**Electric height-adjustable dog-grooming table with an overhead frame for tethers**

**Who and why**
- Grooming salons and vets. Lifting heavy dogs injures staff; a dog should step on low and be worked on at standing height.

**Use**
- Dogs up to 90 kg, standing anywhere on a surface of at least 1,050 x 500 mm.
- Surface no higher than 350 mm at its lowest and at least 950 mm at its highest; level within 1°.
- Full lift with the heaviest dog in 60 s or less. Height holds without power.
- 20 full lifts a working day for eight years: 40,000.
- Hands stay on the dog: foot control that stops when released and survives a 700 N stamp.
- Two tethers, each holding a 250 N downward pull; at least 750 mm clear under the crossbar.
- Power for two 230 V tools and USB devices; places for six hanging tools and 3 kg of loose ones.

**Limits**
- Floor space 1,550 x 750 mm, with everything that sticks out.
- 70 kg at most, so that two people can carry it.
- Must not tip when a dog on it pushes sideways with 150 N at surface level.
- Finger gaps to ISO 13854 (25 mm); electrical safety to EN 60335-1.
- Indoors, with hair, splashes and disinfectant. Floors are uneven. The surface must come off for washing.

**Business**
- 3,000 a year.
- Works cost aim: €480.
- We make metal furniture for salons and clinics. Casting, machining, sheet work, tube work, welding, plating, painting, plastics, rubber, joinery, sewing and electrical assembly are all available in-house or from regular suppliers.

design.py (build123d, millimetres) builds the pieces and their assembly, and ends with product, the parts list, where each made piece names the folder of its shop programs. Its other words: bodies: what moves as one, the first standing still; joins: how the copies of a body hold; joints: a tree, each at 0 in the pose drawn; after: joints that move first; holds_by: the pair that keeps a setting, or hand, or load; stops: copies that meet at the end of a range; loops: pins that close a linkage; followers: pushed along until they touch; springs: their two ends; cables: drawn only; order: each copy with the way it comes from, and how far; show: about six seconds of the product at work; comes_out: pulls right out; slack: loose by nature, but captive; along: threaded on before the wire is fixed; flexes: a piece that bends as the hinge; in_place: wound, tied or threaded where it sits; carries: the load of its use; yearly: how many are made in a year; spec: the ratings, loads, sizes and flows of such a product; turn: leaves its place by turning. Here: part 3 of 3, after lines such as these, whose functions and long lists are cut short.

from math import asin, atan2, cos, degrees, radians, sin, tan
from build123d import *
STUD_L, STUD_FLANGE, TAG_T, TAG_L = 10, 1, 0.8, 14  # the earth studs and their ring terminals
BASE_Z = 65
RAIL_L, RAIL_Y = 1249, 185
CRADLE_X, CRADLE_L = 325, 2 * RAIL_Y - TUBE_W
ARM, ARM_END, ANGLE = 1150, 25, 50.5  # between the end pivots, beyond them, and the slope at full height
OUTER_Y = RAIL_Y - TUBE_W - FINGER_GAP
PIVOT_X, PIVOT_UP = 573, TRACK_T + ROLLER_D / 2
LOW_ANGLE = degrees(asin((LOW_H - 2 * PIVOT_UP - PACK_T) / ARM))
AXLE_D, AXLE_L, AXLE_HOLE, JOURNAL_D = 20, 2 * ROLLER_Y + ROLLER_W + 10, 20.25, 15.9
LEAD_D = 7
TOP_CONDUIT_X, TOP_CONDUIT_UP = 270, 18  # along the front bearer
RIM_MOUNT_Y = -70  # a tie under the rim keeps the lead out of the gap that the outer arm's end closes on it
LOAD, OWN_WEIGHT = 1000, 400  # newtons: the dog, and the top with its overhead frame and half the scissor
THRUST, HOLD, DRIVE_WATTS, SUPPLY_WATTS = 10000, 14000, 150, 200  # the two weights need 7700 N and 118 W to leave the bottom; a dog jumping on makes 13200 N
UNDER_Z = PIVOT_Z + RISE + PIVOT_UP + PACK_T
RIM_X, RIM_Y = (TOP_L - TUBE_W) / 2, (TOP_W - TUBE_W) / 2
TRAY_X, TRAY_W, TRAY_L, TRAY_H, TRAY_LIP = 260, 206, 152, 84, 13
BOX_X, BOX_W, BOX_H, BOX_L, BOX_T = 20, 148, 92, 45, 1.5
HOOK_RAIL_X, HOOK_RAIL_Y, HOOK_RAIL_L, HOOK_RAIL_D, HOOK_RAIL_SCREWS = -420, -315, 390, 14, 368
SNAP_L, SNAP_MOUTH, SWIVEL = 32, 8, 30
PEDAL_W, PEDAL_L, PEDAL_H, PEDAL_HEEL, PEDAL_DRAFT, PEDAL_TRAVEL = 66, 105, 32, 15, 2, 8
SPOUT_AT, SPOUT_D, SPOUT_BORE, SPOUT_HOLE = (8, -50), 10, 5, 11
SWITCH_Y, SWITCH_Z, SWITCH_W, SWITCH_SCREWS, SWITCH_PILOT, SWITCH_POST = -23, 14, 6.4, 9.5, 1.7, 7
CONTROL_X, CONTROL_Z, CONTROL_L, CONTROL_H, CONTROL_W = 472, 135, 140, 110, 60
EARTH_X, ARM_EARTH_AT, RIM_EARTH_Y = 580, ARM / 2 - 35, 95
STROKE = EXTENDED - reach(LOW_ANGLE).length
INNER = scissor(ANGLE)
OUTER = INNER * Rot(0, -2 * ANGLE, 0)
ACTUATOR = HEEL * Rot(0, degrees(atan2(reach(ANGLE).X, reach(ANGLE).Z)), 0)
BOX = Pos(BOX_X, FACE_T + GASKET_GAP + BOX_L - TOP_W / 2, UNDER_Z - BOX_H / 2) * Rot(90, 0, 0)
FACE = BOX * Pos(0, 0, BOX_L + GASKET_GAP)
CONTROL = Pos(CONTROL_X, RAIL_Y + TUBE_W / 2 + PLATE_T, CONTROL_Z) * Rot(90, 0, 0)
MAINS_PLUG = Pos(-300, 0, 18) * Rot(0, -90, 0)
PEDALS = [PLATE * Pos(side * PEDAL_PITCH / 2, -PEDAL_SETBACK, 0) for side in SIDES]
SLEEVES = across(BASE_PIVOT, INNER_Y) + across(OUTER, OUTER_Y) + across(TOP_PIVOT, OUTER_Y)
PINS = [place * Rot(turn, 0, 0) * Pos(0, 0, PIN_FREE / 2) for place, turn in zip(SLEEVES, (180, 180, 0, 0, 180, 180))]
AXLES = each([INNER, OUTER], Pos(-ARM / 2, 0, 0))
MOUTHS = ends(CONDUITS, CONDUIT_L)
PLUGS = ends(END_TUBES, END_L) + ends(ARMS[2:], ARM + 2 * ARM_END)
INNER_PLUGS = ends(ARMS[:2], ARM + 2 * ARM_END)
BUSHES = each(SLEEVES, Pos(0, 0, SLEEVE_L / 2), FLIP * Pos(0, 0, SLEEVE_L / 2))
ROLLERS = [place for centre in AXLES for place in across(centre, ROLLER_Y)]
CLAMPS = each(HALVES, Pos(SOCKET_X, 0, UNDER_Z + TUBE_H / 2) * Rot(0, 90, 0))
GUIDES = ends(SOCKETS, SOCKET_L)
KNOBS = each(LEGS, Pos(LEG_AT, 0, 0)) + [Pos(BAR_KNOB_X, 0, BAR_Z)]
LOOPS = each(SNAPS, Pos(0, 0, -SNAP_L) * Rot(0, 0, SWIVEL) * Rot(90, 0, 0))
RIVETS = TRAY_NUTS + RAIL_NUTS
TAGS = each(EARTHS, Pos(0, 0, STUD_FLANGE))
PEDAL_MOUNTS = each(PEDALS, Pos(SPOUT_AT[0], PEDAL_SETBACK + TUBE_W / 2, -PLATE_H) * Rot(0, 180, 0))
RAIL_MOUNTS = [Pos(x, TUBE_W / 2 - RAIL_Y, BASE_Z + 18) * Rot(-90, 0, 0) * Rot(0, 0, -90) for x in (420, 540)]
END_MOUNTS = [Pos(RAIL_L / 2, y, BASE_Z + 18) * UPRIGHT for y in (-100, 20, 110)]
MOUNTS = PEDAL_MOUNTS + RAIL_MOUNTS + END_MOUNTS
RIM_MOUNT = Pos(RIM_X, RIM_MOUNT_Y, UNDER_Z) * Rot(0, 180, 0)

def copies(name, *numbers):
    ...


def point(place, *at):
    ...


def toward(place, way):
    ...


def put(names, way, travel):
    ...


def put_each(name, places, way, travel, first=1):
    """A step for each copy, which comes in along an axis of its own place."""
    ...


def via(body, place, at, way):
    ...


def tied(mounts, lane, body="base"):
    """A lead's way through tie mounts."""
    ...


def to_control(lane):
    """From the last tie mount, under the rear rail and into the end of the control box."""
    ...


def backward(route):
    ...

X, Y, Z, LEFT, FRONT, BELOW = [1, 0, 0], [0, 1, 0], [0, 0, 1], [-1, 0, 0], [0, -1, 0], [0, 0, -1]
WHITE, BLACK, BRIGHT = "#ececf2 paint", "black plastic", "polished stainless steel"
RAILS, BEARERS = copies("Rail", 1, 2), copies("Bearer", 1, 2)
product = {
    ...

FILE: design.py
    "cables": [
        # Mains cord
        {"d": LEAD_D, "finish": "black rubber", "through": [
            via("base", MAINS_PLUG, (0, 0, -70), BELOW), ["base", [-120, 0, 3.5], X], ["base", [480, 0, 3.5], X], ["base", [560, 110, 3.5], Y], via("base", CONTROL, (50, -CONTROL_H / 2, -40), Y)]},
        # Motor lead, with a bight behind the front rail that pays out as the actuator lies down
        {"d": 6, "finish": "black rubber", "through": [
            via("actuator", ACTUATOR, (64, -12, 64), (1, -0.4, -1)), ["base", [CRADLE_X + 80, -55, BASE_Z - 5], [0.3, -1, -1]], ["base", [CRADLE_X + 55, -125, BASE_Z - 17], [-0.2, -1, 0.5]],
            *tied(RAIL_MOUNTS + END_MOUNTS, 0.5), *to_control(0.5)]},
        # Outlet lead, gripped at both ends of the three conduits, with a bight at each pivot
        {"d": LEAD_D, "finish": "black rubber", "through": [
            *backward([*tied(END_MOUNTS[1:], 8), *to_control(8)]), ["base", [PIVOT_X + 5, -55, BASE_Z + 24], [-1, -1, 0]],
            via("inner", MOUTHS[0], (4, 0, 0), LEFT), via("inner", MOUTHS[1], (4, 0, 0), X), via("inner", MOUTHS[1], (36, 30, -8), (0, 1, -0.2)),
            via("outer", MOUTHS[3], (4, 0, 0), LEFT), via("outer", MOUTHS[2], (4, 0, 0), X),
            ["top", [RIM_X + 8, 20 - OUTER_Y, UNDER_Z - 38], [0, 1, 1]], *tied([RIM_MOUNT], 0, "top"),
            ["top", [RIM_X - 35, RIM_MOUNT_Y + 35, UNDER_Z - 2], [-1, 0, 0.3]], ["top", [RIM_X - 70, RIM_MOUNT_Y - 40, UNDER_Z + TOP_CONDUIT_UP], FRONT],
            via("top", MOUTHS[4], (4, 0, 0), LEFT), via("top", MOUTHS[5], (4, 0, 0), X), ["top", [BOX_X - 5, 22 - RAIL_Y, UNDER_Z - 8], [0, -0.3, -1]],
            via("top", BOX, (0, 0, -25), Z), via("top", BOX, (0, 0, 8), Z), via("top", FACE, (0, -20, -22), Z)]},
        # Earth wires: from the control box to the base and on to the inner frame; from the sockets to the top and on to the outer frame
        *[{"d": 2.5, "finish": "green plastic", "through": [*way, via(body, tag, (TAG_L, 0, TAG_T / 2), (-1, 0, -0.5))]} for *way, body, tag in (
            (via("base", CONTROL, (55, -CONTROL_H / 2, -15), FRONT), ["base", [EARTH_X - 45, RAIL_Y, BASE_Z - 7], FRONT], ["base", [EARTH_X - 35, RAIL_Y - 22, BASE_Z + 10], Z], "base", TAGS[0]),
            (via("base", TAGS[0], (TAG_L, 0, TAG_T / 2), (1, 0, 1)), "inner", TAGS[1]),
            (via("top", FACE, (-14, -20, -22), BELOW), "top", TAGS[4]),
            (via("top", TAGS[3], (TAG_L, 0, TAG_T / 2), (1, 0, 0.5)), "outer", TAGS[2]))],
        # A sheathed two-core lead from each switch to the control box
        *[{"d": 3.5, "finish": BLACK, "through": [
            via("base", place, (0, SWITCH_Y - 10, SWITCH_Z - 6), FRONT), via("base", place, (*SPOUT_AT, 2), BELOW), *tied([mount], 0),
            ["base", [RAIL_L / 2 - 24.5, 45 - RAIL_Y, BASE_Z + 12 + lane], [1, 1, 0.3]], *tied(END_MOUNTS, lane), *to_control(lane)]} for place, mount, lane in zip(PEDALS, PEDAL_MOUNTS, (-4.75, -9))],
    ],

    "order": [
        {"group": "base frame", "steps": [
            put(["End tube-1"], Z, 60), put(RAILS, Z, 60), put(["End tube-2"], X, 40), put(["Cradle-1"], Z, 60), put(copies("Heel lug", 1, 2), LEFT, 60),
            put(copies("Weld nut", 1, 2, 3, 4), BELOW, 20), put(["Pedal plate-1"], Z, 60), put(copies("Bracket", 1, 2), Z, 40), *put_each("Long boss", PINS[:2], Z, 50),
            put(copies("Stop post", 1, 2, 3, 4), Z, 40), put(copies("Track", 1, 2), Z, 40), put(copies("Track end", 1, 2), LEFT, 40),
            put(["Control plate-1"], Y, 40), put(["Earth stud-1"], FRONT, 20)]},
        {"group": "inner frame", "steps": [
            put(["Inner tie-1"], Z, 40), put(["Inner arm-1"], FRONT, 40), put(["Inner arm-2"], Y, 40), put(["Axle-1"], FRONT, AXLE_L),
            put(["Beam-1"], toward(INNER, Z), 40), put(copies("Head lug", 1, 2), toward(INNER, Z), 60),
            *put_each("Sleeve", SLEEVES[:2], Z, 50), *put_each("Boss", PINS[2:4], Z, 50), put(["Conduit-1"], toward(INNER, BELOW), 30), put(["Earth stud-2"], Y, 20),
            *put_each("Bush", BUSHES[:4], Z, 20), *put_each("Grommet", MOUTHS[:2], X, 15), *put_each("Heavy plug", INNER_PLUGS, X, 20, 7), put(["Heavy plug-5"], Y, 20), put(["Heavy plug-6"], FRONT, 20)]},
        {"group": "scissor", "steps": [
            put(["Outer tie-1"], Z, 40), put(["Arm-1"], FRONT, 40), put(["Arm-2"], Y, 40), put(["Axle-2"], FRONT, AXLE_L),
            *put_each("Sleeve", SLEEVES[2:], Z, 50, 3), put(["Conduit-2"], toward(OUTER, BELOW), 30), put(["Earth stud-3"], FRONT, 20),
            *put_each("Bush", BUSHES[4:], Z, 20, 5), *put_each("Grommet", MOUTHS[2:4], X, 15, 3), *put_each("Plug", PLUGS[4:], X, 20, 5),
            {"put": ["@inner frame"], "path": [toward(OUTER, (-80, 0, 0)), toward(INNER, (-700, 0, 0))]}, *put_each("Pivot screw", PINS[2:4], Z, 70, 3),
            *put_each("Roller", ROLLERS, Z, 40), *put_each("Clip", ROLLERS, LEFT, 30)]},
        {"group": "box front", "steps": [put(["Outlet box-1"], FRONT, 40), put(copies("Clinch nut", 1, 2), Y, 50)]},
        {"group": "back box", "steps": [put(["Box back-1"], Y, 40), put(["Earth stud-5"], FRONT, 50), put(["@box front"], FRONT, 50)]},
        {"group": "top frame", "steps": [
            put(BEARERS, Z, 40), put(copies("Strut", 1, 2, 3, 4), Z, 40), put(copies("Rim side", 1, 2), Z, 60), put(copies("Rim end", 1, 2, 3, 4), Z, 60), put(copies("Post socket", 1, 2), Z, 80),
            *put_each("Weld nut", CLAMPS, Z, 20, 5), put(copies("Top bracket", 1, 2), BELOW, 40), *put_each("Boss", PINS[4:], Z, 50, 3),
            put(copies("Packer", 1, 2), BELOW, 40), put(copies("Track", 3, 4), BELOW, 40), put(copies("Track end", 3, 4), LEFT, 40), put(["@back box"], BELOW, 40), put(["Conduit-3"], Y, 30),
            put(["Earth stud-4"], LEFT, 50), *put_each("Rivet nut", RIVETS, Z, 20), *put_each("Grommet", MOUTHS[4:], X, 15, 5), put(copies("Heavy plug", 3, 4), BELOW, 20),
            *put_each("Guide", GUIDES, X, 20), put(["Tie mount-8"], BELOW, 15)]},
        *[{"group": f"pedal {n}", "steps": [
            put([f"Pedal base-{n}"], Z, 40), put([f"Switch-{n}", f"Switch lever-{n}"], Z, 40), put(copies("Switch screw", 2 * n - 1, 2 * n), toward(place, X), 20),
            put([f"Pedal spring-{n}"], Z, 40), put([f"Treadle-{n}"], Z, 40), put([f"Hinge pin-{n}"], toward(place, X), 80)]} for n, place in enumerate(PEDALS, 1)],
        # Feet and knobs are moulded over their studs, not pushed onto them
        *[{"group": f"foot set {n}", "steps": [put([f"Foot stud-{n}"], Z, 20), put([f"Foot-{n}"], BELOW, 30), put([f"Foot nut-{n + 4}"], Z, 80), put([f"Foot nut-{n}"], Z, 50)]} for n in (1, 2, 3, 4)],
        *[{"group": f"{name.lower()} set {n}", "steps": [put([f"{stud}-{n}"], Z, 20), put([f"{name}-{n}"], toward(place, Z), 40)]}
          for name, stud, places in (("Knob", "Knob stud", KNOBS), ("Star knob", "Star stud", CLAMPS)) for n, place in enumerate(places, 1)],
        *[{"group": f"corner piece {n}", "steps": [
            put([bar], Z, 40), put([f"Leg-{n}"], FRONT, 40), put([f"Brace-{n}"], FRONT, 40), put([f"Eye-{n}"], BELOW, 20),
            *put_each("Knob nut", KNOBS[n - 1:2 * n - 1], Z, 20, n), put([f"Leg plug-{n}"], Z, 20)]}
          for n, bar in enumerate(["Inner bar-1", "Outer bar-1"], 1)],
        {"group": "corner pieces", "steps": [put(["@corner piece 2"], Z, 40), put(["@corner piece 1"], LEFT, 250)]},
        {"group": "hooks", "steps": [put(["Hook rail-1"], Z, 40), *[put([f"Hook-{n}"], X, HOOK_RAIL_L) for n in range(1, 7)], put(copies("Spacer", 1, 2), Z, 20)]},
        {"group": "board", "steps": [put(["Board-1"], Z, 40), {"put": ["Edge band-1"], "in_place": "wound"}, put(["Mat-1"], Z, 20)]},
        *[{"group": f"post set {n}", "steps": [put([f"Post-{n}"], Z, 40), put([f"Stop pin-{n}"], Y, 20), put([f"Post plug-{n}"], BELOW, 20)]} for n in (1, 2)],
        *[{"group": f"tether {n}", "steps": [
            put([f"Snap hook-{n}"], Z, 20), put([f"Adjuster-{n}"], BELOW, 20), {"put": [f"Leash-{n}"], "in_place": "threaded"},
            put([f"Loop-{n}"], toward(place, LEFT), 20), put([f"Slider-{n}"], BELOW, 300)]} for n, place in enumerate(LOOPS, 1)],
        put(["@base frame"], Z, 100), *put_each("Plug", PLUGS[:4], X, 20), put(copies("Heavy plug", 1, 2) + copies("Bumper", 1, 2, 3, 4), Z, 20),
        put(["@pedal 1"], Z, 60), put(["@pedal 2"], Z, 60), put(copies("Pedal screw", 1, 2, 3, 4), BELOW, 40),
        put(["Control box-1"], Y, 60), put(copies("Control screw", 1, 2), FRONT, 20), *put_each("Tie mount", MOUNTS, Z, 15), *[put([f"@foot set {n}"], BELOW, 40) for n in (1, 2, 3, 4)],
        {"put": ["@scissor"], "turn": {"at": point(AXLES[1], 0, 0, 0), "axis": FRONT, "angle": 6}, "path": [[58, 0, 0], [0, 0, 300]]}, *put_each("Pivot screw", PINS[:2], Z, 70),
        {"put": ["Actuator housing-1", "Actuator barrel-1", "Actuator nose-1", "Actuator rod-1"], "path": [[-150, 0, 0], [-350, 0, 300], [-500, 0, 0]]},
        put(copies("Actuator screw", 1, 2), FRONT, 60), put(copies("Washer", 1, 2), Y, 20), put(copies("Locknut", 1, 2), Y, 20),
        {"put": ["@top frame"], "turn": {"at": point(AXLES[0], 0, 0, 0), "axis": FRONT, "angle": 4}, "path": [toward(Rot(0, -4, 0), (-70, 0, 0)), [0, 0, 200]]},
        *put_each("Pivot screw", PINS[4:], Z, 70, 5),
        put(["Gland-1"], Y, 30), put(["Gland nut-1"], FRONT, 60), *put_each("Earth tag", TAGS, Z, 12), *put_each("Earth nut", TAGS, Z, 12),
        put(["Gasket-1"], FRONT, 20), put(["Socket plate-1"], FRONT, 40), put(copies("Socket screw", 1, 2), FRONT, 20), put(copies("Screw cap", 1, 2), FRONT, 10),
        put(copies("Runner", 1, 2), BELOW, 30), put(copies("Tray screw", 1, 2, 3, 4), BELOW, 30), put(["Tray-1"], FRONT, TRAY_L + 10),
        put(["@hooks"], BELOW, 30), put(copies("Rail screw", 1, 2), BELOW, 40), put(["@board"], Z, 40),
        put(["@post set 1"], Z, 120), put(["@post set 2"], Z, 120), *[put([f"@star knob set {n}"], toward(place, Z), 40) for n, place in enumerate(CLAMPS, 1)],
        put(["@corner pieces"], Z, 150), *[put([f"@knob set {n}"], toward(place, Z), 30) for n, place in enumerate(KNOBS, 1)],
        *[put([f"@tether {n}"], toward(Rot(-SNAP_MOUTH, 0, 0), FRONT), 15) for n in (1, 2)], put(["Mains plug-1"], BELOW, 40),
    ],
    "show": [
        {"move": {"pedal 1": PEDAL_TRAVEL}, "seconds": 0.3}, {"move": {"lift": -STROKE}, "seconds": 2.4}, {"move": {"pedal 1": 0}, "seconds": 0.3},
        {"move": {"pedal 2": PEDAL_TRAVEL}, "seconds": 0.3}, {"move": {"lift": 0}, "seconds": 2.4}, {"move": {"pedal 2": 0}, "seconds": 0.3},
    ],
    "carries": [{"on": ["Mat-1"], "newtons": LOAD}],
    "spec": {
        "grams": 55000, "volts": 230, "watts": SUPPLY_WATTS,  # the drive; the outlets pass up to 10 A more
        "loads": [{"on": "Eye-1", "newtons": 300, "way": BELOW}, {"on": "Tray-1", "newtons": 50, "way": BELOW}, {"on": "Treadle-1", "newtons": 800, "way": BELOW}],
        "work": [{"drive": "lift", "by": "motor", "out": "base pivot", "travel": ANGLE - LOW_ANGLE, "newtons": (LOAD + OWN_WEIGHT) * ARM, "rated": THRUST}],
    },
}
